We keep getting asked for a paint spray gun to pack with hobby compressors. The buyers do furniture, fences and car panels with thinned enamel, lacquer and primer, and flush the gun with thinner afterwards. They spray upright panels with the gun level and flat work with it pointing down by up to 45 degrees. I want at least 450 ml of paint on board with the gun level, and no more than about 10 ml left behind in either position. Paint amount, spray width and an upright or flat fan must all be set by hand, with round spot to full fan in four turns at most. Air has to start before the paint and stop after it, or it spits.

The compressor gives about 200 litres a minute at 3 bar. People spray at 3 to 4 bar, but the hose can see 8, and the gun must stay shut at that. The hose ends in the usual European 7.2 mm quick coupling, which takes a plug with a 12 mm shank and 10 mm nose. Behind the plug I want a standard G1/4 thread, so that buyers can fit their own. Keep the trigger under 25 N at the finger when spraying, and let it survive a 100 N squeeze. Empty weight is 650 g at most. Assembled, it goes into a space of 360 x 180 x 120 mm in the compressor's carton. Between coats it hangs on a 6 mm nail.

This is a cheap product, 50,000 a year. We're an ordinary metal and plastics goods maker: moulding, presswork, casting, machining, welding, plating and painting, with outside suppliers for forgings, extrusions, springs, rubber, fasteners and wire parts.

**Design reasoning**

**What the compressor and the hand allow**

The air budget sets the outlets. At 3 bar gauge, air leaves small holes at sonic speed, about 12 L/min per mm² and bar absolute. With a coefficient of 0.65, 200 L/min allows 6.4 mm². I use 5.8: a ring gap round the paint nozzle (2.2), two side holes (1.0) and two fan jets (2.7). That gives 5.8 x 4 x 12 x 0.65 = 180 L/min.

The other cases are 8 bar on a shut gun, and 100 N on a trigger whose finger pad lies 63 mm below its pivot.

**Where the paint sits**

A cup hung below would need suction to lift the paint, and a dip tube. With a tube at the middle of an 88 mm wide cup, pointing down 45 degrees strands a wedge of 2/3 x 44³ mm³ = 57 ml. The brief allows 10. So the cup stands on top and feeds by gravity.

It leans back 29 degrees. With the gun 45 degrees nose down it then leans only 16 degrees forward. The lean also brings the middle of a full cup some 58 mm back, towards the grip; upright, half a kilo of paint would put about 0.3 Nm more on the wrist. The cup's funnel wall stands at 41 degrees, so with the gun level it still falls 12 degrees towards the outlet.

A slim cup, 60 mm inside, would need 160 mm of straight wall for 450 ml. With its funnel and lid it would make the gun nearly 360 mm tall, which leaves no room in the carton. I choose a barrel about 84 mm inside.

**Air first, paint second**

One trigger works two separate lines. The needle runs 22 mm below the pivot and the air valve 37.5 mm below it. The first 2.8 degrees of pull lift the valve 1.9 mm; only then does the trigger meet the needle's sleeve. By 12 degrees the needle has moved 3.3 mm. On release the order reverses.

The alternative is an air valve round the needle, which saves a bore. At that height, 1.9 mm of valve lift takes about 5 of the 12 degrees and leaves 2.4 mm of paint stroke, so the paint control is coarser. The separate valve wins, and its seal can be renewed from behind without touching the paint side.

The valve is an acetal cone on a 3 mm stainless stem. Spring and supply pressure both press it onto a 90 degree seat in the body. Air comes up the grip, passes the seat, climbs a 4.5 mm riser and runs forward through a 5.5 mm drilling. The narrowest ports in the head are 4 mm, 12.6 mm² each, over twice the area of all the outlets together.

**Metering and shaping the spray**

The brass nozzle has a 1.5 mm orifice. The 3 mm stainless needle shuts in a 60 degree seat 1.3 mm behind the tip, and its thin point clears the orifice. The paint knob's floor stops the needle's tail, so screwing the knob in cuts the flow.

An acetal ring behind the nozzle splits the air: one port feeds the centre, the other the horns of the air cap. The horn jets, at 57 degrees to the axis, meet 8.5 mm ahead of the nozzle and flatten the spray. A side valve throttles the horn air over 2.4 mm on a 0.8 mm pitch, three turns. Slackening the cap ring lets the cap turn from upright to flat.

**Keeping thinner off the rubber**

PTFE packs the needle and seals under the cup. The nozzle's tail seats metal on metal. All six nitrile O-rings lie on the air side. The gun must therefore be flushed, not soaked.

**The trigger under a full squeeze**

The trigger is 1.5 mm S355 steel, pressed to a channel. With the needle against its stop, 100 N at the finger gives 100 x 63 / 20 = 315 N on the sleeve. Just above the web, the two side arms are 8.7 mm deep and see about 100 MPa. The sleeve also bends the web between them, with 158 N on each edge of the needle's slot, some 7 mm from an arm. That stress may govern and isn't worked out yet.

The brass sleeve is pressed onto the needle with 0.025 mm of interference, and the trigger pushes it away from its shoulder, so the fit alone carries that load. I estimate 700 N of grip at the loosest limit.

With the paint knob wide open, the valve head stops the trigger instead. It takes up to 170 N on a 22 mm² ring, 8 MPa, and 32 MPa under the stem's chamfered end. Acetal stands that; soft PTFE would not.

**Making 50,000 a year**

- Body: aluminium A356, gravity cast in a steel die. Head and block are 20 and 23 mm thick and carry pressurised drillings, where the gas pores of pressure die casting could leak. It needs draft, a flat parting, cores in the grip and straight drillings that meet.
- Air cap and cap ring: die-cast zinc, with seat, thread and jets machined, then plated. The horns taper along the die's pull.
- Nozzle, bushes, knobs, plugs and connector: turned from brass bar, with thread reliefs. The hose plug is free-cutting steel.
- Needle and stem: ground stainless wire. The pivot pin is cold headed.
- Cup and lid: moulded polypropylene. The cup is moulded over its brass connector. Vent, cap washer and air ring are moulded too.
- Valve head and PTFE seals: turned from rod, so no moulding line crosses a sealing face.
- Springs are coiled from 0.8 mm stainless wire. The hook is bent from 4 mm stainless wire and knurled at the end that goes into the body. The O-rings and the pivot's E-clip are bought.

**Order of assembly**

Press in the two passage plugs and the hook, and seal in the hose plug. Fit the needle packing and its screw, then hang the trigger. From behind, fit the stem O-ring, gland, stem with valve head, spring and valve plug, then the adjuster bush. Screw in the fan valve, built aside. Fit air ring and nozzle from the front, then needle, spring and paint knob from behind. Air cap, washer and ring follow, then gasket, cup, lid and vent.

**Check against the brief**

- 450 ml with the gun level: met by estimate, about 525 ml to the vent; confirm by filling, nose down, since the open cup spills at about 440 ml when level.
- 10 ml left behind: to be tested. The funnel drains in both positions, but a small puddle stays round the connector's flat end.
- Hand settings, four turns: met; the fan takes three.
- Air before and after paint: met, with 1.9 mm of valve lift first.
- 200 L/min at 3 bar: to be tested, worked out at 180; clean holes can reach a coefficient of 0.8, which makes it 220. At 4 bar it takes about 225, so long passes will draw down the tank. That stays open: either the outlets shrink to 5.1 mm² or less, or you agree to pauses.
- Shut at 8 bar: to be tested. An acetal cone forgives less than rubber.
- Coupling and G1/4: the diameters and thread are met; the plug's lengths need trying in real couplings.
- Trigger under 25 N: to be tested. At 4 bar, the valve cracks open at (23 + 11) x 40 / 63 = 22 N, and full pull takes about 20 N. Friction comes on top.
- 100 N squeeze: to be tested. The trigger's arms and the valve head stand it by calculation; its web needs that sum, and the sleeve's grip needs a push-off test.
- 650 g: met, 606 g.
- Carton: met, about 320 x 162 x 103 mm in 360 x 180 x 120.
- 6 mm nail: to be tested with a full cup. The empty gun balances about 3 mm above the needle, and half a kilo of paint sits some 105 mm above it. Together their centre of gravity is at (606 x 3 + 500 x 105) / 1,106 = 49 mm. A slot in the body, at 24 mm, would let the full gun tip. So a wire hook rises behind the cup and takes the nail 88 mm above the needle, 39 mm higher than that centre and 66 mm behind it. The full gun then hangs about 59 degrees nose down. Its cup leans 30 degrees forward, about as far as it leans back with the gun level, so the vent stays as clear of the paint. The wire sees about 70 MPa. The nail must stand out 60 mm to clear the lid.
- Flushing with thinner: no rubber lies in the paint, but the body's paint and the polypropylene cup have yet to be tried in the thinners.
- Enamel, lacquer and primer: spray trials needed, all through the one 1.5 mm nozzle.
- Cheap: not costed; parts, tooling and assembly must be priced for 50,000 a year.

Trade-offs I accept: the slender grip cores will wear. There is no strainer, so paint is strained as it is poured. The stem's end is not hardened. The fan spindle's O-ring is renewed with its whole valve. I don't accept the cup gasket as drawn: it is squeezed only 0.08 mm, which tolerances can use up, leaving the connector's metal shoulder to hold the small head of paint. It must be thicker, or the depths held closer.

design.py (build123d, millimetres) builds the pieces and their assembly, and ends with product, the parts list, where each made piece names the folder of its shop programs. Its other words: bodies: what moves as one, the first standing still; joins: how the copies of a body hold; joints: a tree, each at 0 in the pose drawn; after: joints that move first; holds_by: the pair that keeps a setting, or hand, or load; stops: copies that meet at the end of a range; followers: pushed along until they touch; springs: their two ends; order: each copy with the way it comes from, and how far; show: about six seconds of the product at work; stands: false if it is held, hung or bolted down; comes_out: pulls right out; yearly: how many are made in a year; spec: the ratings, loads, sizes and flows of such a product; lead: screwed in along its way. Part 1 of 2:

FILE: design.py
"""Gravity-feed paint spray gun: 1.5 mm nozzle, 3 to 4 bar, 0.5 litre cup (0.6 to the brim)."""
from functools import cache
from math import atan2, cos, degrees, radians, sin, tan

from build123d import *


# The gun's frame: x runs back along the needle from the shoulder of the head, z up, the die parts at y = 0.
# Outlines are corners (x, z, radius); turned profiles are (diameter, z) along the piece's own axis.
NOSE_DOWN, NEEDLE_HEIGHT = 48, 28.7
DRAFT = 1.5
PRESS_PIN, PRESS_PLUG, PRESS_KNURL, PRESS_PLASTIC = 0.025, 0.06, 0.03, 0.1  # interference; a knurl stands proud of it
GASKET, SQUEEZE = 0.7, 0.08  # the cup's PTFE gasket, and what PTFE is drawn down by

# Body
HEAD_BACK, HEAD_TOP, HEAD_BOTTOM, HEAD_HALF = 24.5, 15.5, -17.5, 10
BLOCK_FRONT, BLOCK_BACK, BLOCK_TOP, BLOCK_HALF = 54, 92.5, 7, 11.5
BRIDGE_BOTTOM, HANGER_HALF, HANGER_BACK, HANGER_TOP = 6, 7.8, 77.5, 32
HOOK_Z, HOOK_D, HOOK_GRIP = 18.5, 4, 15  # the hook's wire is pressed so deep into the hanger's back
PIVOT_X, PIVOT_Z, PIN_D = 44, 22, 4
VALVE_Z, STEM_BOSS_X, STEM_BOSS_D = -15.5, 49.5, 7
FAN_X, FAN_Z, FAN_FACE, FAN_BOSS_D = 18, 10.5, 18, 17
CUP_X, CUP_LEAN, CUP_FACE, CUP_BOSS_D = 4, 29, 30, 18.5
INLET_X, INLET_Z, GRIP_LEAN = 113.5, -112.5, 20
GRIP_HALF, PANEL_HALF, RIB_HALF = 10, 10.8, 11.4
RIBS, RIB_PITCH, RIB_WIDTH, RIB_LENGTH, RIB_LEAN, RIB_START = 12, 4.8, 3.2, 12.6, 18.6, (101.8, -47.4)
STOCK = 1  # on cast faces that are machined
HEAD = [(-STOCK, HEAD_BOTTOM), (19, HEAD_BOTTOM), (HEAD_BACK, -12), (HEAD_BACK, HEAD_TOP), (-STOCK, HEAD_TOP)]
BLOCK = [(BLOCK_FRONT, BLOCK_TOP), (BLOCK_FRONT, -19.5), (67, -28.8), (BLOCK_BACK, -22.5), (BLOCK_BACK, BLOCK_TOP)]
HANGER = [(39, 0), (HANGER_BACK, 0), (HANGER_BACK, 22), (71, HANGER_TOP), (43.5, HANGER_TOP), (38, 24)]
WEB = [(20, 14), (40, 14), (40, 25), (20, 19.5)]
# Each corner of the grip: where it lies on the parting, and where on the flat of the side.
GRIP = [((65.5, -23, 1), (70, -24, 0.5)), ((75.2, -63.5, 3.5), (80, -67, 5)), ((57.8, -68.8, 1.5), (62, -69.8, 0.3)),
        ((57.8, -72.3, 1.5), (62, -70.5, 0.3)), ((73.6, -72, 4), (77.3, -69.7, 5)), ((86.3, -120.2, 2), (91, -117.8, 1)),
        ((107, -112.7, 1), (106, -112.3, 0.5)), ((91.6, -45, 5), (91, -45, 5)), ((91.6, -21, 0.6), (91, -22, 0.3))]
PANEL = [((74.4, -24, 11.5), (75.8, -24.8, 11)), ((104.6, -122, 1), (105.4, -121, 0.5)), ((124, -114.5, 1), (119, -115, 0.5)),
         ((97.2, -35, 10), (92.4, -33, 13)), ((114.2, -26.6, 1.1), (110, -25.6, 0.3)), ((114.2, -24, 1.1), (110, -24.8, 0.3))]
RIB = [((-RIB_LENGTH, -RIB_WIDTH / 2 - 0.3, 1.8), (0.4 - RIB_LENGTH, 0.3 - RIB_WIDTH / 2, 1.2)), ((0, -RIB_WIDTH / 2 - 0.3, 0.5), (-4.8, 0.3 - RIB_WIDTH / 2, 0.3)),
       ((0, RIB_WIDTH / 2 + 0.3, 0.5), (-4.8, RIB_WIDTH / 2 - 0.3, 0.3)), ((-RIB_LENGTH, RIB_WIDTH / 2 + 0.3, 1.8), (0.4 - RIB_LENGTH, RIB_WIDTH / 2 - 0.3, 1.2))]

# Threads (diameter, pitch); the hollow fittings engage 4 to 8 fine pitches, sheared at under 25 MPa when tight
RING_THREAD, NOZZLE_THREAD, PACKING_THREAD, KNOB_THREAD = (32, 1), (12, 1), (8, 1), (9, 0.75)
VALVE_THREAD, FAN_THREAD, SPINDLE_THREAD, BUSH_THREAD, STEM_THREAD = (12, 1), (10, 1), (5, 0.8), (10, 1), (7, 0.75)
CUP_THREAD = (14, 1)  # M14 x 1 cup thread
INLET_THREAD = (13.16, 1.337)  # G1/4 to ISO 228

# Bores and passages of the body
SPIGOT_FRONT, SPIGOT_RELIEF, RECESS_D, RECESS_FLOOR = -8, 2, 28, -3.8
NOZZLE_FLOOR, NOZZLE_CONE = 5, 120  # the nozzle's tail seats in this cone, metal on metal
CHAMBER_D, CHAMBER_END, NEEDLE_HOLE, GUIDE_D = 6, 10.5, 3.5, 3.2
PACKING_FLOOR, PACKING_LENGTH = 13.5, 3
BUSH_D, BUSH_FLOOR = 11, 59
BUSH_STEP_D, BUSH_STEP = 10.5, 63.3  # the front seal lies in a smaller bore, so that it clears the riser on its way in
THROAT_D, THROAT_END, SEAT_D, SEAT_FACE, SEAT_CONE = 7.5, 61.5, 8.5, 73, 90  # the air valve shuts in a cone at the throat's mouth
STEM_SEAL_D, STEM_GLAND_X, STEM_TAP = 5.3, 56, 57.3  # for the JIS S3 O-ring of a 3 mm stem
VALVE_FACE, FACED_TO, VALVE_TAP = BLOCK_BACK - STOCK, -23.8, 9.5  # the block's back is milled down to the hand spur
GLAND, GLAND_GAP = 2, 1.2  # length and radial room for a 1.5 mm O-ring
LEAD_IN, LEAD_ANGLE = 0.7, 60  # a bore that an O-ring enters opens by so much, in a cone
CROSS_D, CROSS_END, FAN_SEAT, FAN_TAP = 4.5, 6.5, 5.5, 8.5
CUP_FLOOR, CUP_TAP, INLET_TAP, INLET_DRILL = 20.5, 8, 14, 16.5
PORT_D, CENTRE_PORT, HORN_PORT, PEG = 4, (6, 9), (-7.5, 9), (0, -11.5)  # (y, z)
PAINT_D, PAINT_X, PAINT_LEAN = 4.5, 8.5, 14
AIRWAY_D, PLUG_D, PLUG_LENGTH = 5.5, 6, 3
RISER_D, RISER_X, RISER_LEAN, RISER_TOP, RISER_PLUG = 4.5, 65, 16, 26, -9.1  # drilled up from under the block, leaning clear of the finger spur, and plugged there
AIR_CORE, POCKET_DEPTH = 100, 62

# Trigger, in the gun's frame
SHEET, TRIGGER_HALF, TRIGGER_BEND, TRIGGER_LEAN, TRIGGER_SWING = 1.5, 9.8, 4, 14, 12
WEB_X, NEEDLE_SLOT = 34.2, (4, 6.6, 0.2)  # front of the web at the needle; the slot's width, height and middle
WEB_TOP, WEB_KNEE = [(WEB_X + z * tan(radians(TRIGGER_LEAN)), z) for z in (4.8, -22.5)]
TRIGGER_SLACK, WEB_STOP = 5, 5.1  # degrees of free swing off the valve stem, until the web's top edge meets the bridge
TRIGGER_SPINE, SPINE_RADII = [(WEB_TOP[0], 32), WEB_TOP, WEB_KNEE, (28.3, -45), (26.3, -59.5), (17, -68)], [10, 30, 80, 8]
TRIGGER_SIDE = [(40.2, 27.8, 4.7), (49.9, 26, 4.7), (41.3, -19.4, 60), (39.8, -42, 40), (29, -62.8, 6), (20.8, -66.3, 0.5), (19, -63, 0.5), (19, WEB_STOP, 0.5), (37.2, WEB_STOP, 0.3)]

# Needle and valve
NEEDLE_D, TIP_X = 3, -18
ORIFICE, ORIFICE_LAND, NEEDLE_CONE = 1.5, 1.3, 60  # needle and seat share one cone, right behind the tip
STEM_ROUND = 1.2
AIR_LEAD = 2.8  # degrees of trigger that give air alone
SLEEVE_D = 6.95  # slides in the bush's reamed bore
SLEEVE_NOSE, SLEEVE_END, SLEEVE_GRIP, SLEEVE_RELIEF = 6, 66, 7, 3
KNOB_D, KNOB_FLUTES = 15, 18
KNOB_X, KNOB_BORE, KNOB_DEPTH = 81.5, 6, 23  # holds the spring, and its floor stops the needle
FAN_KNOB_Y, FAN_KNOB_D, FAN_FLUTES, FLUTE_D, FLUTE_DEPTH = 26, 11.5, 14, 2.5, 0.5
FAN_TRAVEL = 2.4  # three turns from open to shut

# Cup and lid, along the cup's axis from the needle
CUP_WALL, CUP_R, NECK_R, CUP_BASE, CONNECTOR_TOP, CUP_RIM = 2, 44, 46, 41, 49, 177.5
CONNECTOR_COLLAR = 16.5  # knurled, in the cup's neck
MOUTH_R, MOUTH_DEPTH, MOUTH_TAPER = 44.55, 2.5, tan(radians(10))  # the cup's mouth and the lid's lip share one cone
CUP_OUTSIDE = [(11.4, CUP_BASE, 0), (13.7, 55.8, 20), (CUP_R - 0.9, 81, 42), (CUP_R + 0.4, 157, 3), (NECK_R, 160, 1), (NECK_R, CUP_RIM, 0)]  # (radius, z, round)
CUP_INSIDE = [(CONNECTOR_COLLAR / 2, CONNECTOR_TOP, 0), (11, 50.4, 1.5), (12, 56.8, 12), (CUP_R - 0.9 - CUP_WALL, 82, 40), (CUP_R + 0.4 - CUP_WALL, 157.5, 4),
              (NECK_R - CUP_WALL - 0.2, 160.5, 1), (MOUTH_R - MOUTH_DEPTH * MOUTH_TAPER, CUP_RIM - MOUTH_DEPTH, 5), (MOUTH_R, CUP_RIM, 0)]
LID_R, LID_SKIRT, LID_BORE, LID_HEIGHT, LID_WALL, LID_FLUTES = 51.3, 49.6, 47.2, 21, 2.2, 28
LID_LEAD, LID_STARTS, CUP_ARC, LID_ARC, LUG_Z, LUG_HEIGHT, LUG_PLAY = 20, 4, 178, 70, -11, 0.95, 0.3  # four-start thread
LIP_GRIP, LIP_DEPTH, LID_DRAW = 0.3, 5.5, 1.5  # the lip's root is 0.3 over the mouth's radius; the snug lid stands 1.5 off the rim, so that the thread wedges it tight
LID_Z = CUP_RIM + LID_DRAW
WELL_D, WELL_DEPTH, WELL_TAPER, WELL_HOLE = 16, 8, 6, (1.5, 4.5)  # splash trap; its hole's diameter and offset
VENT_SKIRT, VENT_NECK, VENT_D, VENT_HEIGHT, VENT_HOLE = 5.5, 9, 16.5, 8.5, 1.2  # a taper stopper with a knob to pull it by


def cone(d, angle=118):
    """Length of a drill's point."""
    return d / 2 / tan(radians(angle / 2))


def core(thread):
    """Tap drill."""
    return round(thread[0] - thread[1], 1)


def relief(thread):
    return round(thread[0] - 1.5 * thread[1] - 0.1, 1)


def neck(thread):
    """Behind a fitting's thread, where its O-ring lies."""
    return round(thread[0] - 2, 1)


def corners(af):
    """Across a hexagon's corners, once they are skimmed."""
    return round(af / cos(radians(30)) - 0.2, 1)


def undercut(thread, start, end):
    """A thread's relief: (diameter, start, end)."""
    return relief(thread), start, end


def step(d, start, end):
    """A plain length of a profile."""
    return [(d, start), (d, end)]


def sealed_thread(thread, length):
    """Profile of a thread under a shoulder at z = 0, with an O-ring's groove between them."""
    return [(thread[0] - 1.4 * thread[1], -length), *step(thread[0], 0.7 * thread[1] - length, -GLAND), *step(neck(thread), -GLAND, 0)]


def lead_in(d, face, sign=1):
    """Profile of a bore's coned mouth, from its face inward."""
    return [(d + LEAD_IN, face), (d, face - sign * cone(LEAD_IN, LEAD_ANGLE))]


def hexagon(af, start, end):
    """Profile of a hexagon with chamfered corners."""
    return [(af - 0.2, start), *step(corners(af), start + 0.5, end - 0.6), (af - 0.4, end)]


def seat_z(d):
    """How far behind the nozzle's tip its seat has diameter d."""
    return ORIFICE_LAND + cone(d - ORIFICE, NEEDLE_CONE)


def web_x(z, pull, ball=0):
    """Where the back of the trigger's web meets a point, or a ball's centre, at height z."""
    rest, now = radians(TRIGGER_LEAN), radians(TRIGGER_LEAN - pull)
    offset = (WEB_X - PIVOT_X) * cos(rest) + PIVOT_Z * sin(rest) + SHEET
    return PIVOT_X + (offset + ball + (z - PIVOT_Z) * sin(now)) / cos(now)


SLEEVE_TOUCH = ((SLEEVE_NOSE / 2) ** 2 - (NEEDLE_SLOT[0] / 2) ** 2) ** 0.5
SLEEVE_X = web_x(SLEEVE_TOUCH, AIR_LEAD)
NEEDLE_STROKE = web_x(SLEEVE_TOUCH, TRIGGER_SWING) - SLEEVE_X
STEM_X, STEM_OPEN = [web_x(VALVE_Z + NEEDLE_D / 2 - STEM_ROUND, pull, STEM_ROUND) - STEM_ROUND for pull in (0, TRIGGER_SWING)]
VALVE_STROKE = STEM_OPEN - STEM_X

# Nozzle, from its tip
NOZZLE_HEX, NOZZLE_BORE, NOZZLE_HOLES = 10, 6.4, (6, 1.6, 7)  # holes: count, diameter, radius
HEX_Z, FLANGE_Z, FLANGE_BACK, FLANGE_D = 3.5, 7.5, 10, 19
NOZZLE_TAIL = [(d, NOZZLE_FLOOR - TIP_X + cone(core(NOZZLE_THREAD) - d, NOZZLE_CONE)) for d in (10.2, 7.5)]
NOZZLE_LENGTH = NOZZLE_TAIL[1][1]
NOZZLE_THREAD_Z = (RECESS_FLOOR - TIP_X - 0.5, NOZZLE_FLOOR - TIP_X - 2.8)
NOZZLE_FRONT = [*step(2.5, 0, ORIFICE_LAND), (7.5, HEX_Z), (10, HEX_Z), (11.4, HEX_Z + 0.5), (11.4, FLANGE_Z), (16, FLANGE_Z), (FLANGE_D, 9), (FLANGE_D, FLANGE_BACK)]
NOZZLE_REAR = [*step(relief(NOZZLE_THREAD), FLANGE_BACK, NOZZLE_THREAD_Z[0]), *step(NOZZLE_THREAD[0], *NOZZLE_THREAD_Z), (NOZZLE_TAIL[0][0], NOZZLE_THREAD_Z[1] + 0.9), *NOZZLE_TAIL]
NOZZLE_INSIDE = [*step(ORIFICE, 0, ORIFICE_LAND), *step(NOZZLE_BORE, seat_z(NOZZLE_BORE), NOZZLE_LENGTH)]

# Needle, from its point: a tapered pin fills and clears the orifice; the sleeve slides over the tail and is pressed up to a shoulder
POINT_D, POINT_ROOT, POINT_PROUD, SLEEVE_SEAT_D, TAIL_D = 1, 1.4, 0.3, 2.5, 2.4
NEEDLE_X = TIP_X - POINT_PROUD
NEEDLE_LENGTH = KNOB_X + KNOB_DEPTH - NEEDLE_STROKE - NEEDLE_X
SHOULDER_Z = SLEEVE_X - NEEDLE_X
NEEDLE = [(POINT_D, 0), (POINT_ROOT, POINT_PROUD + seat_z(POINT_ROOT)), *step(NEEDLE_D, POINT_PROUD + seat_z(NEEDLE_D), SHOULDER_Z),
          *step(SLEEVE_SEAT_D, SHOULDER_Z, SHOULDER_Z + SLEEVE_GRIP), *step(TAIL_D, SHOULDER_Z + SLEEVE_GRIP + 1, NEEDLE_LENGTH - 0.2), (TAIL_D - 0.4, NEEDLE_LENGTH)]
TAIL_GROOVE = (2, NEEDLE_LENGTH - 3.6, NEEDLE_LENGTH - 2)  # to pull it out by
SLEEVE_LENGTH = SLEEVE_END - SLEEVE_X
SLEEVE = [(SLEEVE_NOSE, 0), (SLEEVE_D, 1), (SLEEVE_D, SLEEVE_LENGTH - 0.3), (SLEEVE_D - 0.6, SLEEVE_LENGTH)]

# Packing screw, from its plain nose, which follows the packing into the plain bore
PACKING_HEX, PACKING_X, PACKING_NOSE = 9, PACKING_FLOOR + PACKING_LENGTH, 2.5
PACKING_RELIEF = undercut(PACKING_THREAD, 9.4, 11)
PACKING_SCREW = [*step(6.7, 0, PACKING_NOSE), *step(PACKING_THREAD[0], PACKING_NOSE + 0.65, PACKING_RELIEF[1]), *step(*PACKING_RELIEF),
                 *step(corners(PACKING_HEX), PACKING_RELIEF[2], 13), (PACKING_HEX - 0.4, 13.5)]

# Adjuster bush, from the front of the block; screwed in by its nose until its slotted rim seats
BUSH_BORE, BUSH_LENGTH, BUSH_RIM, BUSH_SLOT = 7, 39, (12.5, VALVE_FACE - BLOCK_FRONT), (1.6, 1.2)
BUSH_RELIEF, BUSH_WAIST = (8.6, 4.2, 5.8), (8.7, 10.3, 19)
BUSH_SEALS = [(BUSH_STEP_D - 1.6, 7, 8.3), (BUSH_D - 1.6, 20, 21.3)]  # grooves for 1 mm O-rings: diameter, start, end
BUSH_DRILLED, BUSH_TAP, BUSH_MOUTH = 22.2, 23.5, (9.2, 35)
BUSH = [(BUSH_THREAD[0] - 1.4, 0), *step(BUSH_THREAD[0], 0.7, BUSH_RELIEF[2]), *step(BUSH_STEP_D - 0.1, BUSH_RELIEF[2], BUSH_WAIST[2]),
        *step(BUSH_D - 0.1, BUSH_WAIST[2], BUSH_RIM[1]), *step(*BUSH_RIM, BUSH_LENGTH - 0.4), (BUSH_RIM[0] - 0.8, BUSH_LENGTH)]
BUSH_GROOVES = [BUSH_RELIEF, BUSH_WAIST, *BUSH_SEALS]

# Paint knob, from the end of its shank
KNOB_HEAD, KNOB_LENGTH, KNOB_THREAD_END = 20.5, 26.8, 9.5
KNOB_RELIEF = undercut(KNOB_THREAD, KNOB_THREAD_END, KNOB_THREAD_END + 2)  # so wide that the needle shuts before the plain shank meets the bush's thread
KNOB = [(7.9, 0), *step(KNOB_THREAD[0], 0.55, KNOB_THREAD_END), *step(*KNOB_RELIEF), *step(KNOB_THREAD[0], KNOB_RELIEF[2], KNOB_HEAD),
        (KNOB_D - 1.2, KNOB_HEAD), *step(KNOB_D, KNOB_HEAD + 0.6, KNOB_LENGTH - 0.8), (KNOB_D - 1.6, KNOB_LENGTH)]

# Air valve: an acetal cone, held between the stem's end in its blind hole and the spring; a slotted gland keeps the stem's O-ring
# With the paint knob wide open, the cone's back meets the valve plug and stops the trigger
POPPET_BACK, POPPET_FLOOR, POPPET_END = 1.8, 3, 5.5
POPPET_CONE = [(d, cone(d - SEAT_D, SEAT_CONE)) for d in (5.5, 9)]
POPPET = [*POPPET_CONE, (POPPET_CONE[1][0], POPPET_BACK), *step(5.2, POPPET_BACK, POPPET_END - 0.4), (4.4, POPPET_END)]
STEM_LENGTH = SEAT_FACE + POPPET_FLOOR - STEM_X
STEM = [*step(NEEDLE_D, 0, STEM_LENGTH - 0.4), (NEEDLE_D - 0.4, STEM_LENGTH)]
GLAND_NOSE, GLAND_LENGTH, GLAND_SLOT = 1.6, 6.5, (0.8, 1.2)
STEM_GLAND = [*step(core(STEM_THREAD) - 0.1, 0, GLAND_NOSE), *step(STEM_THREAD[0], GLAND_NOSE + 0.45, GLAND_LENGTH - 0.45), (core(STEM_THREAD) - 0.1, GLAND_LENGTH)]
VALVE_HEX, SPRING_POCKET = 14, (7.3, 6.5)
KEY_HEX, KEY_DEPTH = 5, 3.2  # socket in the plug's end, since the hand spur leaves a spanner no swing
VALVE_PLUG = [*sealed_thread(VALVE_THREAD, 8), *hexagon(VALVE_HEX, 0, 5.5), (9.5, 5.5), (9.5, 12), (8.5, 12.5)]

# Fan valve; the spindle is measured from the middle plane
FAN_HEX = 13
FAN_BORE, FAN_BORE_END, SPIGOT_D = 5.5, -0.5, 3.5  # the spigot is knurled into the knob
FAN_HOUSING = [*sealed_thread(FAN_THREAD, 7), *hexagon(FAN_HEX, 0, 3.5), (8, 3.5), (8, 4.7), (7.4, 5)]
HOUSING_BORE = [*lead_in(FAN_BORE, FAN_HOUSING[0][1], -1), (FAN_BORE, FAN_BORE_END)]
SPINDLE_SEAT, SPINDLE_STOP = FAN_SEAT + FAN_TRAVEL, FAN_FACE + FAN_HOUSING[0][1]
SPINDLE_SEAL = (FAN_BORE - 2 * GLAND_GAP, 14, 14 + GLAND)
SPINDLE_RELIEF = undercut(SPINDLE_THREAD, 16.7, 18)
SPINDLE = [(CROSS_D - 2, SPINDLE_SEAT - cone(2, 60)), *step(CROSS_D + 2.5, SPINDLE_SEAT + cone(2.5, 60), SPINDLE_STOP), *step(FAN_BORE - 0.1, SPINDLE_STOP, SPINDLE_RELIEF[1]),
           *step(*SPINDLE_RELIEF), *step(SPINDLE_THREAD[0], SPINDLE_RELIEF[2], FAN_KNOB_Y - 0.5), (4, FAN_KNOB_Y),
           *step(SPIGOT_D + PRESS_KNURL, FAN_KNOB_Y, FAN_KNOB_Y + 4.2), (3, FAN_KNOB_Y + 4.7)]
FAN_KNOB_HUB, FAN_KNOB_LENGTH, FAN_KNOB_DEPTH = 3, 8, 6
FAN_KNOB = [(7.4, 0), (8, 0.3), (8, FAN_KNOB_HUB), (FAN_KNOB_D - 1, FAN_KNOB_HUB), (FAN_KNOB_D, FAN_KNOB_HUB + 0.5), (FAN_KNOB_D, FAN_KNOB_LENGTH - 0.7), (FAN_KNOB_D - 1.4, FAN_KNOB_LENGTH)]

# Air plug: European DN 7.2 profile, with a G1/4 stud 12 long that is set in thread sealant
PLUG_HEX, PLUG_BORE, PLUG_TIP = 15, 7.2, 24
PLUG_WAIST = [(12, 12), *step(9.4, 13.3, 15.5), (12, 16.8)]
AIR_PLUG = [*sealed_thread(INLET_THREAD, 12), *hexagon(PLUG_HEX, 0, 4), (12, 4), *PLUG_WAIST, (12, 17.6), *step(10, 18.4, PLUG_TIP - 0.5), (9.2, PLUG_TIP)]

# Cup connector: its shoulder seats on the boss, and so limits the gasket's squeeze
CONNECTOR_HEX, CONNECTOR_NECK, HEX_UNDERSIDE = 18, 15.3, 36.5
CONNECTOR_BORE = 8.5
CONNECTOR_RELIEF, CONNECTOR_GROOVE = undercut(CUP_THREAD, CUP_FACE - 1.6, CUP_FACE), (14, 44.5, 46.5)  # the cup is moulded into the groove

CONNECTOR_SHOWN = [*step(CONNECTOR_NECK, CUP_FACE, HEX_UNDERSIDE), (CONNECTOR_HEX - 0.2, HEX_UNDERSIDE), *step(corners(CONNECTOR_HEX), HEX_UNDERSIDE + 0.8, CUP_BASE)]

CONNECTOR = [*step(12.5, CUP_FLOOR + GASKET - SQUEEZE, 22.7), *step(CUP_THREAD[0], 23.45, CONNECTOR_RELIEF[1]), *step(*CONNECTOR_RELIEF), *CONNECTOR_SHOWN, *step(CONNECTOR_COLLAR, CUP_BASE, CONNECTOR_TOP)]

# Air cap and ring, forward from their back faces
CAP_X, CAP_FLANGE, CAP_D, CAP_FACE, CAP_LENGTH, CAP_HOLE, WASHER = -9.5, (30.6, 1.5), 28, 6, 8.5, 3, 1
CAP_SEAT = [(18, 0), (16.2, 0.9)]
CAP_ROOM = [(15.8, 3.6), (13, 5.4), (CAP_HOLE, 7.5)]
GALLERY_DEPTH = 3
HORN_TIP, JET_Z, JET_D, JET_ANGLE, SIDE_HOLES = 16, 9.6, 1.3, 57, (0.8, 3)  # each jet aims well over the other horn's tip
HORN = [(5, 5.9, 17), (6.5, 6.6, 10.5), (9, 7.8, 7), (12, 9.2, 5.5), (HORN_TIP, 11.1, 4.2)]  # (z, radius of the inner face, width)
HORN_FEED = (2.5, 11.4, 11)  # diameter, radius, depth
RING_X, RING_D, RING_LIP, RING_LENGTH = -0.8, 35, 28.4, 12.7
RING_THREAD_END = 8.5  # the ring clamps the cap before it reaches the head
RING_SHOULDER = RING_X - CAP_X + CAP_FLANGE[1] + WASHER
PADS, PAD_WIDTH, PAD_Z, PAD_HEIGHT = 14, 4, (1.7, 9.2), 0.6
GATE_FLAT = 0.5  # on the rims of cap washer and distribution ring, so that the gate's vestige clears the bore
BAFFLE_D, BAFFLE_BORE, BAFFLE_THICK, BAFFLE_SLOT, PEG_D = RECESS_D - 0.2, 16.4, 3.8, 2, 2.5
BEAD_D, BEAD_WIDTH, BEAD_CRUSH = 17.8, 0.6, 0.15  # the nozzle's flange crushes the tip of this bead before its tail seats, and so clamps the ring
BEAD_HEIGHT = RECESS_FLOOR - BAFFLE_THICK - TIP_X - FLANGE_BACK + BEAD_CRUSH

# Pivot pin and springs
PIN_HEAD = (7, 1.5)
CLIP_GROOVE = (3.2, 2 * TRIGGER_HALF + 0.4, 2 * TRIGGER_HALF + 1.1)  # for a DIN 6799 clip on the right side
PIN_LENGTH, PIVOT_HOLE = CLIP_GROOVE[2] + 1.3, PIN_D + 0.2
PIN = [(PIN_HEAD[0] - 0.8, -PIN_HEAD[1]), *step(PIN_HEAD[0], 0.4 - PIN_HEAD[1], 0), *step(PIN_D, 0, PIN_LENGTH - 0.3), (PIN_D - 0.6, PIN_LENGTH)]
NEEDLE_SPRING = dict(wire=0.8, outer=5.5, active_coils=24, free_length=49, fitted_length=KNOB_X + KNOB_DEPTH - SLEEVE_END)
VALVE_SPRING = dict(wire=0.8, outer=7, active_coils=13, free_length=33, fitted_length=VALVE_FACE + SPRING_POCKET[1] - SEAT_FACE - POPPET_BACK)

# Hook: its wire (x, z) rises behind the cup and bends over the nail, above the full gun's centre of gravity
HOOK, HOOK_RADII = [(HANGER_BACK - 1, HOOK_Z), (86, HOOK_Z), (122, 96), (133.8, 90.5), (126.2, 74.2)], [10, 6, 6]
HOOK_END = [(HOOK_D - 0.6, -HOOK_GRIP), *step(HOOK_D + PRESS_KNURL, 0.5 - HOOK_GRIP, 0)]  # knurled


def rearward(x, z=0, y=0):
    """A piece's z along the gun's x."""
    return Pos(x, y, z) * Rot(0, 90, 0)


def forward(x):
    return Pos(x, 0, 0) * Rot(0, -90, 0)


def leftward(x, z, out=0):
    return Pos(x, -out, z) * Rot(90, 0, 0)


CUP_AXIS = Pos(CUP_X, 0, 0) * Rot(0, CUP_LEAN, 0)
PAINT_AXIS = Pos(PAINT_X, 0, 0) * Rot(0, PAINT_LEAN, 0)
INLET_AXIS = Pos(INLET_X, 0, INLET_Z) * Rot(0, 180 - GRIP_LEAN, 0)
RISER_AXIS = Pos(RISER_X, 0, VALVE_Z) * Rot(0, RISER_LEAN, 0)
FAN_AXIS = leftward(FAN_X, FAN_Z)


def turned(profile):
    """A solid of revolution about z."""
    with BuildPart() as part:
        with BuildSketch(Plane.XZ):
            points = [(0, profile[0][1]), *[(d / 2, z) for d, z in profile], (0, profile[-1][1])]
            Polygon(*dict.fromkeys(points), align=None)
        revolve(axis=Axis.Z)
    return part.part


def rod(d, start, end):
    return turned([(d, start), (d, end)])


def drilled(d, mouth, shoulder):
    """A blind hole with the drill's point beyond its shoulder."""
    return turned([(d, mouth), (d, shoulder), (0, shoulder + cone(d) * (1 if shoulder > mouth else -1))])


def groove(d, start, end):
    return rod(d + 10, start, end) - rod(d, start, end)


def driver_slot(width, depth, face):
    return Pos(0, 0, face) * Box(20, width, 2 * depth, mode=Mode.PRIVATE)


def hex_bar(af):
    with BuildPart() as bar:
        with BuildSketch():
            RegularPolygon(af / 2, 6, major_radius=False)
        extrude(amount=60, both=True)
    return bar.part


def outline(points, y=0):
    """A face in the gun's side view, with rounded corners."""
    with BuildSketch(Plane.XZ.offset(y)) as sketch:
        with BuildLine():
            FilletPolyline(*[tuple(p[:2]) for p in points], radius=[p[2] for p in points], close=True)
        make_face()
    return sketch.sketch.face()


def cushion(rows, half):
    """The left half of a plate whose rim rounds over from the parting to a flat side."""
    faces = []
    for angle in map(radians, (0, 18, 36, 54, 70, 84)):
        rise = sin(angle) / sin(radians(84))
        inset = 0.25 * rise + 0.75 * (1 - cos(angle)) / (1 - cos(radians(84)))
        faces.append(outline([[a + (b - a) * inset for a, b in zip(*row)] for row in rows], half * rise))
    return Solid.make_loft([face.outer_wire() for face in faces])


def drafted(points, half, rounded=0):
    """The left half of a plate with draft; its outline runs anticlockwise."""
    with BuildPart() as plate:
        with BuildSketch() as side:
            Polygon(*points, align=None)
            if rounded:
                fillet(side.vertices(), rounded)
        extrude(amount=half, taper=DRAFT)
    return Rot(90, 0, 0) * plate.part


def head_half():
    with BuildPart() as head:
        add(drafted(HEAD, HEAD_HALF))
        fillet(head.edges().group_by(Axis.Y)[0].sort_by(Axis.Z)[-1], 6)
        fillet([e for e in head.edges().group_by(Axis.Y)[0] if e.center().X > 1 and e.center().Z < -12], 1.5)
    return head.part


def block_half():
    """The valve block, and the hanger that rises from it."""
    axis = BRIDGE_BOTTOM + HANGER_HALF - 0.2
    with BuildPart() as block:
        add(drafted(BLOCK, BLOCK_HALF))
        fillet(block.edges().group_by(Axis.Y)[0].sort_by(Axis.Z)[-1], 6)
        fillet(block.edges().group_by(Axis.Y)[0].sort_by(Axis.Z)[:2], 1.4)
        fillet([e for e in block.faces().sort_by(Axis.X)[-1].edges() if e.center().Y < -0.1 and e.center().Z > -15], 0.8)
        add(drafted([(BLOCK_FRONT, 0), (HANGER_BACK, 0), (HANGER_BACK, axis), (BLOCK_FRONT, axis)], HANGER_HALF))
        with BuildSketch(Plane.XY.offset(-30)):  # bevel toward the trigger
            Polygon((BLOCK_FRONT - 1, -5), (BLOCK_FRONT + 9, -12.5), (BLOCK_FRONT - 1, -12.5), align=None)
        extrude(amount=60, mode=Mode.SUBTRACT)
        with BuildPart():
            with BuildSketch(Plane.YZ):  # the hanger is round underneath and thins toward the top
                Polygon((0, axis), (0, HANGER_TOP + 1), (-3.5, HANGER_TOP + 1), (-HANGER_HALF, 21), (-HANGER_HALF, axis), align=None)
                with Locations((0, axis)):
                    Circle(HANGER_HALF)
            extrude(amount=BLOCK_BACK)
            add(drafted(HANGER, HANGER_HALF + 1, 2), mode=Mode.INTERSECT)
            with BuildSketch():
                Polygon((36, -1), (41.5, -9), (36, -9), align=None)
            extrude(amount=HANGER_TOP, mode=Mode.SUBTRACT)
    return block.part


def grip_half():
    """The grip with its finger spur, and the ribbed panel with the spur for the hand."""
    with BuildPart() as grip:
        add(cushion(PANEL, PANEL_HALF))
        split(bisect_by=Plane(INLET_AXIS), keep=Keep.BOTTOM)
        add(cushion(GRIP, GRIP_HALF))
        rib, first = cushion(RIB, RIB_HALF), Pos(RIB_START[0], 0, RIB_START[1]) * Rot(0, -RIB_LEAN, 0)
        add([first * Pos(0, 0, -i * RIB_PITCH) * rib for i in range(RIBS)])
    return grip.part


@cache
def body_blank():
    """The outside of the body as it is cast; head, bridge and block are too thick for a pressure die, so it is gravity cast"""
    with BuildPart() as body:
        add([head_half(), block_half(), drafted(WEB, 2.5), leftward(PIVOT_X, PIVOT_Z) * turned([(11, 0), (10.4, TRIGGER_HALF - SHEET - 0.4)])])
        mirror(about=Plane.XZ)
        for x, d in ((20, 12.5), (42, 15)):  # the bridge that carries the air
            with BuildSketch(Plane.YZ.offset(x)), Locations((0, BRIDGE_BOTTOM + d / 2)):
                Circle(d / 2)
        loft()
        add(CUP_AXIS * turned([(CUP_BOSS_D, 8), (CUP_BOSS_D, CUP_FACE - 0.6), (CUP_BOSS_D - 2.5, CUP_FACE + STOCK), (0, CUP_FACE + STOCK + 0.5)]))
        add(FAN_AXIS * turned([(FAN_BOSS_D + 1, 0), (FAN_BOSS_D, FAN_FACE - 0.7), (FAN_BOSS_D - 2, FAN_FACE + STOCK)]))
        add(rearward(0, HORN_PORT[1], HORN_PORT[0]) * rod(9.6, -STOCK, FAN_X))
        add(rearward(0, VALVE_Z) * turned([(STEM_BOSS_D - 1.5, STEM_BOSS_X), (STEM_BOSS_D, STEM_BOSS_X + 0.7), (STEM_BOSS_D + 0.4, BLOCK_FRONT + 2)]))
        add(rearward(0) * turned([(0, SPIGOT_FRONT - STOCK - 0.7), (RING_THREAD[0] + 2 * STOCK, SPIGOT_FRONT - STOCK), (RING_THREAD[0] + 2 * STOCK, 1), (2 * HEAD_HALF - 2, 3)]))
        grip = grip_half()
        add([grip, grip.mirror(Plane.XZ)])
    return body.part


def grip_cores():
    """The air passage up the grip and the pocket that lightens it."""
    with BuildPart() as cores:
        for depth, shift, size in ((-1, 0, (5.5, 5.5)), (AIR_CORE, 0.7, (3, 3.6))):
            with BuildSketch(Plane(INLET_AXIS).offset(-depth)), Locations((shift, 0)):
                Ellipse(*size)
        loft()
        for depth, back, front, width in ((-1, 8.2, 24.5, 14.4), (POCKET_DEPTH, 10.3, 15.3, 10)):
            with BuildSketch(Plane(INLET_AXIS).offset(-depth)), Locations(((back + front) / 2, 0)):
                RectangleRounded(front - back, width, (front - back) / 3.5)
        loft()
    return cores.part


def gland(thread, face, tap, floor):
    """Profile of a tapped port with a coned counterbore for its O-ring, down from its face."""
    d = neck(thread) + 2 * GLAND_GAP
    return [*lead_in(d, face), (d, face - GLAND), *step(thread[0], face - GLAND, face - tap), *step(core(thread), face - tap, floor)]


SPIGOT = [(RING_THREAD[0] - 1.4, SPIGOT_FRONT), (RING_THREAD[0], SPIGOT_FRONT + 0.7), (RING_THREAD[0], -SPIGOT_RELIEF), (relief(RING_THREAD), -SPIGOT_RELIEF), (relief(RING_THREAD), 0)]
NOZZLE_TAP = NOZZLE_FLOOR - 1.8
TAIL_SEAT = [(core(NOZZLE_THREAD), NOZZLE_FLOOR), (CHAMBER_D, NOZZLE_FLOOR + cone(core(NOZZLE_THREAD) - CHAMBER_D, NOZZLE_CONE))]
VALVE_SEAT = [(SEAT_D, SEAT_FACE), (THROAT_D, SEAT_FACE - cone(SEAT_D - THROAT_D, SEAT_CONE))]
BUSH_LEAD = [(BUSH_D, BUSH_STEP + cone(BUSH_D - BUSH_STEP_D, LEAD_ANGLE)), (BUSH_STEP_D, BUSH_STEP)]
FAN_DRILLED = FAN_SEAT + cone(core(FAN_THREAD) - CROSS_D)
BRIDGE_END, PORT_ENDS, PEG_DEPTH = FAN_X + 2, (FAN_X + 1, FAN_X - 4), 3


@cache
def make_body():
    with BuildPart() as body:
        add(body_blank())
        add([grip_cores(), rearward(0) * (rod(46, -10, 0) - turned(SPIGOT))], mode=Mode.SUBTRACT)
        with Locations((VALVE_FACE, 0, FACED_TO)):
            Box(5, 30, 35, align=(Align.MIN, Align.CENTER, Align.MIN), mode=Mode.SUBTRACT)
        bores = [
            rearward(0) * turned([*step(RECESS_D, -10, RECESS_FLOOR), *step(NOZZLE_THREAD[0], RECESS_FLOOR, NOZZLE_TAP), (core(NOZZLE_THREAD), NOZZLE_TAP), *TAIL_SEAT,
                                  (CHAMBER_D, CHAMBER_END), *step(NEEDLE_HOLE, CHAMBER_END + cone(CHAMBER_D - NEEDLE_HOLE), PACKING_FLOOR),
                                  *step(core(PACKING_THREAD), PACKING_FLOOR, PACKING_X), *step(PACKING_THREAD[0], PACKING_X, HEAD_BACK + 1)]),
            rearward(0) * turned([*lead_in(BUSH_D, VALVE_FACE), *BUSH_LEAD, (BUSH_STEP_D, BUSH_FLOOR),
                                  *step(BUSH_THREAD[0], BUSH_FLOOR - cone(BUSH_STEP_D - BUSH_THREAD[0]), BLOCK_FRONT - 1)]),
            rearward(0, VALVE_Z) * turned([*gland(VALVE_THREAD, VALVE_FACE, VALVE_TAP, SEAT_FACE), *VALVE_SEAT, (THROAT_D, THROAT_END),
                                           *step(STEM_THREAD[0], THROAT_END - cone(THROAT_D - STEM_THREAD[0]), STEM_TAP), *step(core(STEM_THREAD), STEM_TAP, STEM_GLAND_X),
                                           *step(STEM_SEAL_D, STEM_GLAND_X, STEM_GLAND_X - GLAND), *step(GUIDE_D, STEM_GLAND_X - GLAND, STEM_BOSS_X - 1)]),
            FAN_AXIS * turned([*gland(FAN_THREAD, FAN_FACE, FAN_TAP, FAN_DRILLED), (CROSS_D, FAN_SEAT), (CROSS_D, -CROSS_END), (0, -CROSS_END - cone(CROSS_D))]),
            FAN_AXIS * rod(FAN_BOSS_D + 1, FAN_FACE, FAN_FACE + 2),
            CUP_AXIS * turned([(CUP_BOSS_D + 1, CUP_FACE + 2), (CUP_BOSS_D + 1, CUP_FACE), (CUP_THREAD[0], CUP_FACE), (CUP_THREAD[0], CUP_FACE - CUP_TAP),
                               (core(CUP_THREAD), CUP_FACE - CUP_TAP), (core(CUP_THREAD), CUP_FLOOR)]),
            INLET_AXIS * rod(INLET_THREAD[0], 1, -INLET_TAP), INLET_AXIS * drilled(core(INLET_THREAD), 0, -INLET_DRILL),
            PAINT_AXIS * drilled(PAINT_D, CUP_FLOOR + 2, 1),
            RISER_AXIS * drilled(RISER_D, -15, RISER_TOP), RISER_AXIS * drilled(PLUG_D, -15, RISER_PLUG + PLUG_LENGTH),
            rearward(0, FAN_Z) * drilled(AIRWAY_D, HANGER_BACK + 1, BRIDGE_END), rearward(0, FAN_Z) * drilled(PLUG_D, HANGER_BACK + 1, HANGER_BACK - 0.3 - PLUG_LENGTH),
            *[rearward(0, z, y) * drilled(PORT_D, RECESS_FLOOR - 1, end) for (y, z), end in zip((CENTRE_PORT, HORN_PORT), PORT_ENDS)],
            rearward(0, PEG[1], PEG[0]) * drilled(PEG_D, RECESS_FLOOR - 1, RECESS_FLOOR + PEG_DEPTH),
            rearward(0, HOOK_Z) * drilled(HOOK_D, HANGER_BACK + 1, HANGER_BACK - HOOK_GRIP - 1),
            leftward(PIVOT_X, PIVOT_Z) * rod(PIN_D + 0.1, -10, 10)]
        add(bores, mode=Mode.SUBTRACT)
    return body.part


def trigger_channel(inset, depth):
    """The solid bar whose front and sides are the trigger's outside, or lie inset behind it."""
    spine = [(x - PIVOT_X, z - PIVOT_Z) for x, z in TRIGGER_SPINE]
    with BuildPart() as bar:
        with BuildLine(Plane.XZ):
            FilletPolyline(*spine, radius=SPINE_RADII)
        with BuildSketch(Plane.XY.offset(spine[0][1])) as section:
            with Locations((spine[0][0] + inset, 0)):
                Rectangle(depth - inset, 2 * (TRIGGER_HALF - inset), align=(Align.MIN, Align.CENTER))
            fillet(section.vertices().group_by(Axis.X)[0], TRIGGER_BEND - inset)
        sweep()
    return bar.part


@cache
def make_trigger():
    with BuildPart() as trigger:
        add(trigger_channel(0, 18))
        add(trigger_channel(SHEET, 19), mode=Mode.SUBTRACT)
        extrude(outline([(x - PIVOT_X, z - PIVOT_Z, r) for x, z, r in TRIGGER_SIDE], 12), 24, dir=(0, 1, 0), mode=Mode.INTERSECT)
        add(leftward(0, 0) * rod(PIVOT_HOLE, -12, 12), mode=Mode.SUBTRACT)
        with BuildSketch(Plane.YZ), Locations((0, NEEDLE_SLOT[2] - PIVOT_Z)):
            SlotOverall(NEEDLE_SLOT[1], NEEDLE_SLOT[0], rotation=90)
        extrude(amount=-20, mode=Mode.SUBTRACT)
    return trigger.part


def cap_blank():
    """The air cap without its drilled holes; the horns stand on its x."""
    with BuildPart() as cap:
        add(turned([(CAP_FLANGE[0], 0), CAP_FLANGE, (CAP_D, CAP_FLANGE[1]), (CAP_D - 0.14, CAP_FACE - 1), (CAP_D - 1.8, CAP_FACE - 0.4), (17.4, CAP_FACE), (14.5, CAP_LENGTH - 0.4), (8, CAP_LENGTH)]))
        with BuildPart(mode=Mode.PRIVATE) as horn:
            for z, inner, width in HORN:
                with BuildSketch(Plane.XY.offset(z)), Locations((inner, 0)):
                    RectangleRounded(10, width, 0.8, align=(Align.MIN, Align.CENTER))
            loft()
            add(turned([(CAP_D, CAP_FLANGE[1]), (CAP_D - 0.56, HORN_TIP - 0.5), (CAP_D - 1.6, HORN_TIP)]), mode=Mode.INTERSECT)
        with PolarLocations(0, 2):
            add(horn.part)
        with BuildSketch(Plane.XZ):  # gallery for the horn air
            Polygon((9.9, 0), (12.9, 0), (12.7, GALLERY_DEPTH), (10.1, GALLERY_DEPTH), align=None)
        revolve(axis=Axis.Z, mode=Mode.SUBTRACT)
    return cap.part


JET_AXIS = Pos(HORN_FEED[1], 0, JET_Z) * Rot(0, -JET_ANGLE, 0)


def make_air_cap():
    with BuildPart() as cap:
        add(cap_blank())
        add(turned([*CAP_SEAT, *CAP_ROOM, (CAP_HOLE, CAP_LENGTH)]), mode=Mode.SUBTRACT)
        with PolarLocations(0, 2):
            add(Pos(HORN_FEED[1], 0) * drilled(HORN_FEED[0], 0, HORN_FEED[2]), mode=Mode.SUBTRACT)
            add(JET_AXIS * rod(JET_D, 0, 5), mode=Mode.SUBTRACT)
            add(Pos(SIDE_HOLES[1], 0) * rod(SIDE_HOLES[0], 4, CAP_LENGTH), mode=Mode.SUBTRACT)
    return cap.part

def ring_blank():
    """The cap ring's outside."""
    with BuildPart() as ring:
        add(turned([(RING_D - 1, 0), (RING_D - 0.1, 0.6), (RING_D, PAD_Z[0]), (RING_D - 0.35, RING_LENGTH - 1.4), (RING_D - 2.6, RING_LENGTH)]))
        with BuildPart(mode=Mode.PRIVATE) as pad:
            for z, less in zip(PAD_Z, (0, 0.15)):
                with BuildSketch(Plane.XY.offset(z)), Locations((RING_D / 2 - 1, 0)):
                    Rectangle(1 + PAD_HEIGHT - less, PAD_WIDTH - 2 * less, align=(Align.MIN, Align.CENTER))
            loft()
        with PolarLocations(0, PADS):
            add(pad.part)
    return ring.part

def make_cap_ring():
    with BuildPart() as ring:
        add(ring_blank())
        add(turned([(RING_THREAD[0], 0), (RING_THREAD[0], RING_THREAD_END), (core(RING_THREAD), RING_THREAD_END), (core(RING_THREAD), RING_SHOULDER),
                    (RING_LIP, RING_SHOULDER), (RING_LIP, RING_LENGTH)]), mode=Mode.SUBTRACT)
    return ring.part


def make_washer(outside, inside, thick):
    with BuildPart() as washer:
        with BuildSketch():
            Circle(outside / 2)
            Circle(inside / 2, mode=Mode.SUBTRACT)
        extrude(amount=thick)
    return washer.part


CAP_WASHER = (CAP_FLANGE[0] + 0.2, CAP_D + 0.2, WASHER)
CUP_GASKET = (core(CUP_THREAD) - 0.2, CONNECTOR_BORE, GASKET)
PACKING = (core(PACKING_THREAD) - 0.15, NEEDLE_D, PACKING_LENGTH + SQUEEZE)  # drawn as it slips in; its screw spreads it onto bore and needle


def gate_flat(d, thick):
    """What a moulded ring's rim gives up on +x, with draft."""
    x = d / 2 - GATE_FLAT
    with BuildPart() as flat:
        with BuildSketch(Plane.XZ):
            Polygon((x, 0), (d, 0), (d, thick), (x - thick * tan(radians(DRAFT)), thick), align=None)
        extrude(amount=d, both=True)
    return flat.part


def make_cap_washer():
    with BuildPart() as washer:
        add(make_washer(*CAP_WASHER))
        add(gate_flat(CAP_WASHER[0], WASHER), mode=Mode.SUBTRACT)
    return washer.part


def make_cup_gasket():
    return make_washer(*CUP_GASKET)


def make_needle_packing():
    return make_washer(*PACKING)


def make_distribution_ring():
    """Leads one port inward to the nozzle's holes and lets the other by to the horns."""
    with BuildPart() as ring:
        add(turned([(BAFFLE_D, 0), (BAFFLE_D - 0.1, BAFFLE_THICK)]))
        add(gate_flat(BAFFLE_D, BAFFLE_THICK), mode=Mode.SUBTRACT)
        add(turned([(BAFFLE_BORE, 0), (BAFFLE_BORE + 0.1, BAFFLE_THICK)]), mode=Mode.SUBTRACT)
        with BuildSketch(Plane.XZ):
            Polygon(((BEAD_D - BEAD_WIDTH) / 2, 0), (BEAD_D / 2, -BEAD_HEIGHT), ((BEAD_D + BEAD_WIDTH) / 2, 0), align=None)
        revolve(axis=Axis.Z)
        for (y, z), start, end, floor in ((CENTRE_PORT, 5, 12.7, BAFFLE_THICK - BAFFLE_SLOT), (HORN_PORT, 10.5, 18, 0)):
            with BuildSketch(Plane.XY.offset(floor)), PolarLocations((start + end) / 2, 1, degrees(atan2(y, -z))):
                SlotOverall(end - start, PORT_D + 0.6)
            extrude(amount=BAFFLE_THICK, mode=Mode.SUBTRACT)
        add(Pos(-PEG[1], PEG[0], BAFFLE_THICK) * turned([(PEG_D - 0.1, 0), (PEG_D - 0.2, PEG_DEPTH - 1)]))
    return ring.part


def make_nozzle():
    with BuildPart() as nozzle:
        add(turned(NOZZLE_FRONT + NOZZLE_REAR))
        with BuildSketch():
            Circle(FLANGE_D / 2)
            RegularPolygon(NOZZLE_HEX / 2, 6, major_radius=False, mode=Mode.SUBTRACT)
        extrude(amount=FLANGE_Z, mode=Mode.SUBTRACT)
        add(turned(NOZZLE_INSIDE), mode=Mode.SUBTRACT)
        with PolarLocations(NOZZLE_HOLES[2], NOZZLE_HOLES[0], 30):
            add(rod(NOZZLE_HOLES[1], FLANGE_Z, FLANGE_BACK), mode=Mode.SUBTRACT)
    return nozzle.part


def make_needle():
    with BuildPart() as needle:
        add(turned(NEEDLE))
        add(groove(*TAIL_GROOVE), mode=Mode.SUBTRACT)
    return needle.part


def make_needle_sleeve():
    with BuildPart() as sleeve:
        add(turned(SLEEVE))
        add([rod(SLEEVE_SEAT_D - PRESS_PIN, 0, SLEEVE_LENGTH), drilled(SLEEVE_RELIEF, SLEEVE_LENGTH, SLEEVE_GRIP)], mode=Mode.SUBTRACT)
    return sleeve.part


def make_packing_screw():
    with BuildPart() as screw:
        add(turned(PACKING_SCREW))
        add(hex_bar(PACKING_HEX), mode=Mode.INTERSECT)
        Hole(GUIDE_D / 2)
    return screw.part


def make_adjuster_bush():
    with BuildPart() as bush:
        add(turned(BUSH))
        add([groove(*g) for g in BUSH_GROOVES], mode=Mode.SUBTRACT)
        add(turned([(BUSH_BORE, 0), (BUSH_BORE, BUSH_DRILLED - cone(core(KNOB_THREAD) - BUSH_BORE)), (core(KNOB_THREAD), BUSH_DRILLED), (core(KNOB_THREAD), BUSH_TAP),
                    (KNOB_THREAD[0], BUSH_TAP), (KNOB_THREAD[0], BUSH_MOUTH[1]), BUSH_MOUTH, (BUSH_MOUTH[0], BUSH_LENGTH)]), mode=Mode.SUBTRACT)
        add(driver_slot(*BUSH_SLOT, BUSH_LENGTH), mode=Mode.SUBTRACT)
    return bush.part


def flute_circle(d):
    return d / 2 + FLUTE_D / 2 - FLUTE_DEPTH


def make_paint_knob():
    with BuildPart() as knob:
        add(turned(KNOB))
        add(rod(KNOB_BORE, 0, KNOB_DEPTH), mode=Mode.SUBTRACT)
        with PolarLocations(flute_circle(KNOB_D), KNOB_FLUTES):
            Hole(FLUTE_D / 2)
    return knob.part


def make_stem_gland():
    with BuildPart() as screw:
        add(turned(STEM_GLAND))
        Hole(GUIDE_D / 2)
        add(driver_slot(*GLAND_SLOT, GLAND_LENGTH), mode=Mode.SUBTRACT)
    return screw.part


def make_valve_stem():
    with BuildPart() as stem:
        add(turned(STEM))
        fillet(stem.edges().filter_by(GeomType.CIRCLE).sort_by(Axis.Z)[0], STEM_ROUND)
    return stem.part


def make_valve_head():
    with BuildPart() as head:
        add(turned(POPPET))
        add(rod(NEEDLE_D - PRESS_PLASTIC, POPPET[0][1], POPPET_FLOOR), mode=Mode.SUBTRACT)
    return head.part


def make_valve_plug():
    with BuildPart() as plug:
        add(turned(VALVE_PLUG))
        add(hex_bar(VALVE_HEX), mode=Mode.INTERSECT)
        add(rod(SPRING_POCKET[0], VALVE_PLUG[0][1], SPRING_POCKET[1]), mode=Mode.SUBTRACT)
        end = VALVE_PLUG[-1][1]
        add(drilled(KEY_HEX, end, end - KEY_DEPTH - 0.3), mode=Mode.SUBTRACT)
        with BuildSketch(Plane.XY.offset(end)):
            RegularPolygon(KEY_HEX / 2 + 0.03, 6, major_radius=False)
        extrude(amount=-KEY_DEPTH, mode=Mode.SUBTRACT)
    return plug.part


def make_fan_housing():
    with BuildPart() as housing:
        add(turned(FAN_HOUSING))
        add(hex_bar(FAN_HEX), mode=Mode.INTERSECT)
        add([turned(HOUSING_BORE), rod(SPINDLE_THREAD[0], FAN_BORE_END, FAN_HOUSING[-1][1])], mode=Mode.SUBTRACT)
    return housing.part


def make_fan_spindle():
    with BuildPart() as spindle:
        add(turned(SPINDLE))
        add(groove(*SPINDLE_SEAL), mode=Mode.SUBTRACT)
    return spindle.part


def make_fan_knob():
    with BuildPart() as knob:
        add(turned(FAN_KNOB))
        add(rod(SPIGOT_D, 0, FAN_KNOB_DEPTH), mode=Mode.SUBTRACT)
        with PolarLocations(flute_circle(FAN_KNOB_D), FAN_FLUTES):
            Hole(FLUTE_D / 2)
    return knob.part


def make_air_plug():
    with BuildPart() as plug:
        add(turned(AIR_PLUG))
        add(hex_bar(PLUG_HEX), mode=Mode.INTERSECT)
        Hole(PLUG_BORE / 2)
    return plug.part


PASSAGE_PLUG = [*step(PLUG_D + PRESS_PLUG, 0, PLUG_LENGTH - 0.4), (PLUG_D - 0.4, PLUG_LENGTH)]


def make_passage_plug():
    return turned(PASSAGE_PLUG)


def make_cup_connector():
    with BuildPart() as connector:
        add(turned(CONNECTOR))
        add(hex_bar(CONNECTOR_HEX), mode=Mode.INTERSECT)
        add(groove(*CONNECTOR_GROOVE), mode=Mode.SUBTRACT)
        add(rod(CONNECTOR_BORE, 0, CONNECTOR_TOP), mode=Mode.SUBTRACT)
    return connector.part


def lugs(root, crest, arc, z):
    """The starts of the lid's thread, each over arc degrees with its middle at height z."""
    rise, half = LID_LEAD * arc / 360, (LID_LEAD / LID_STARTS - LUG_PLAY) / 4
    pitch_r, buried = (NECK_R + LID_BORE) / 2, root + (root - crest) * 0.4
    flank = [(r, half + (r - pitch_r) * (root - crest) * tan(radians(30))) for r in (buried, crest)]
    with BuildPart() as lug:
        with BuildSketch(Plane.XZ):
            Polygon(*flank, *[(r, -h) for r, h in flank[::-1]], align=None)
        sweep(path=Edge.make_helix(LID_LEAD, rise, root), is_frenet=True)
    return [Pos(0, 0, z - rise / 2) * Rot(0, 0, -arc / 2 + i * 360 / LID_STARTS) * lug.part for i in range(LID_STARTS)]


def bowl(profile):
    """A solid of revolution with rounded corners."""
    with BuildPart() as part:
        add(outline([(0, profile[0][1], 0), *profile, (0, profile[-1][1], 0)]))
        revolve(axis=Axis.Z)
    return part.part


def cup_outside():
    with BuildPart() as cup:
        add(bowl(CUP_OUTSIDE))
        with BuildPart():  # the thread runs out where the jaws of the mould meet
            add(lugs(NECK_R, NECK_R + LUG_HEIGHT, CUP_ARC, LID_Z + LUG_Z))
            Box(3 * NECK_R, 2 * NECK_R - 1, 2 * CUP_RIM, mode=Mode.INTERSECT)
    return cup.part


def make_cup():
    with BuildPart() as cup:
        add(cup_outside())
        add([bowl(CUP_INSIDE), turned(CONNECTOR[-2:]) - groove(*CONNECTOR_GROOVE)], mode=Mode.SUBTRACT)
    return cup.part


def well(z, more=0):
    """A point of the splash well's taper, down from the lid's top."""
    return WELL_D + more + 2 * z * tan(radians(WELL_TAPER / 2)), z
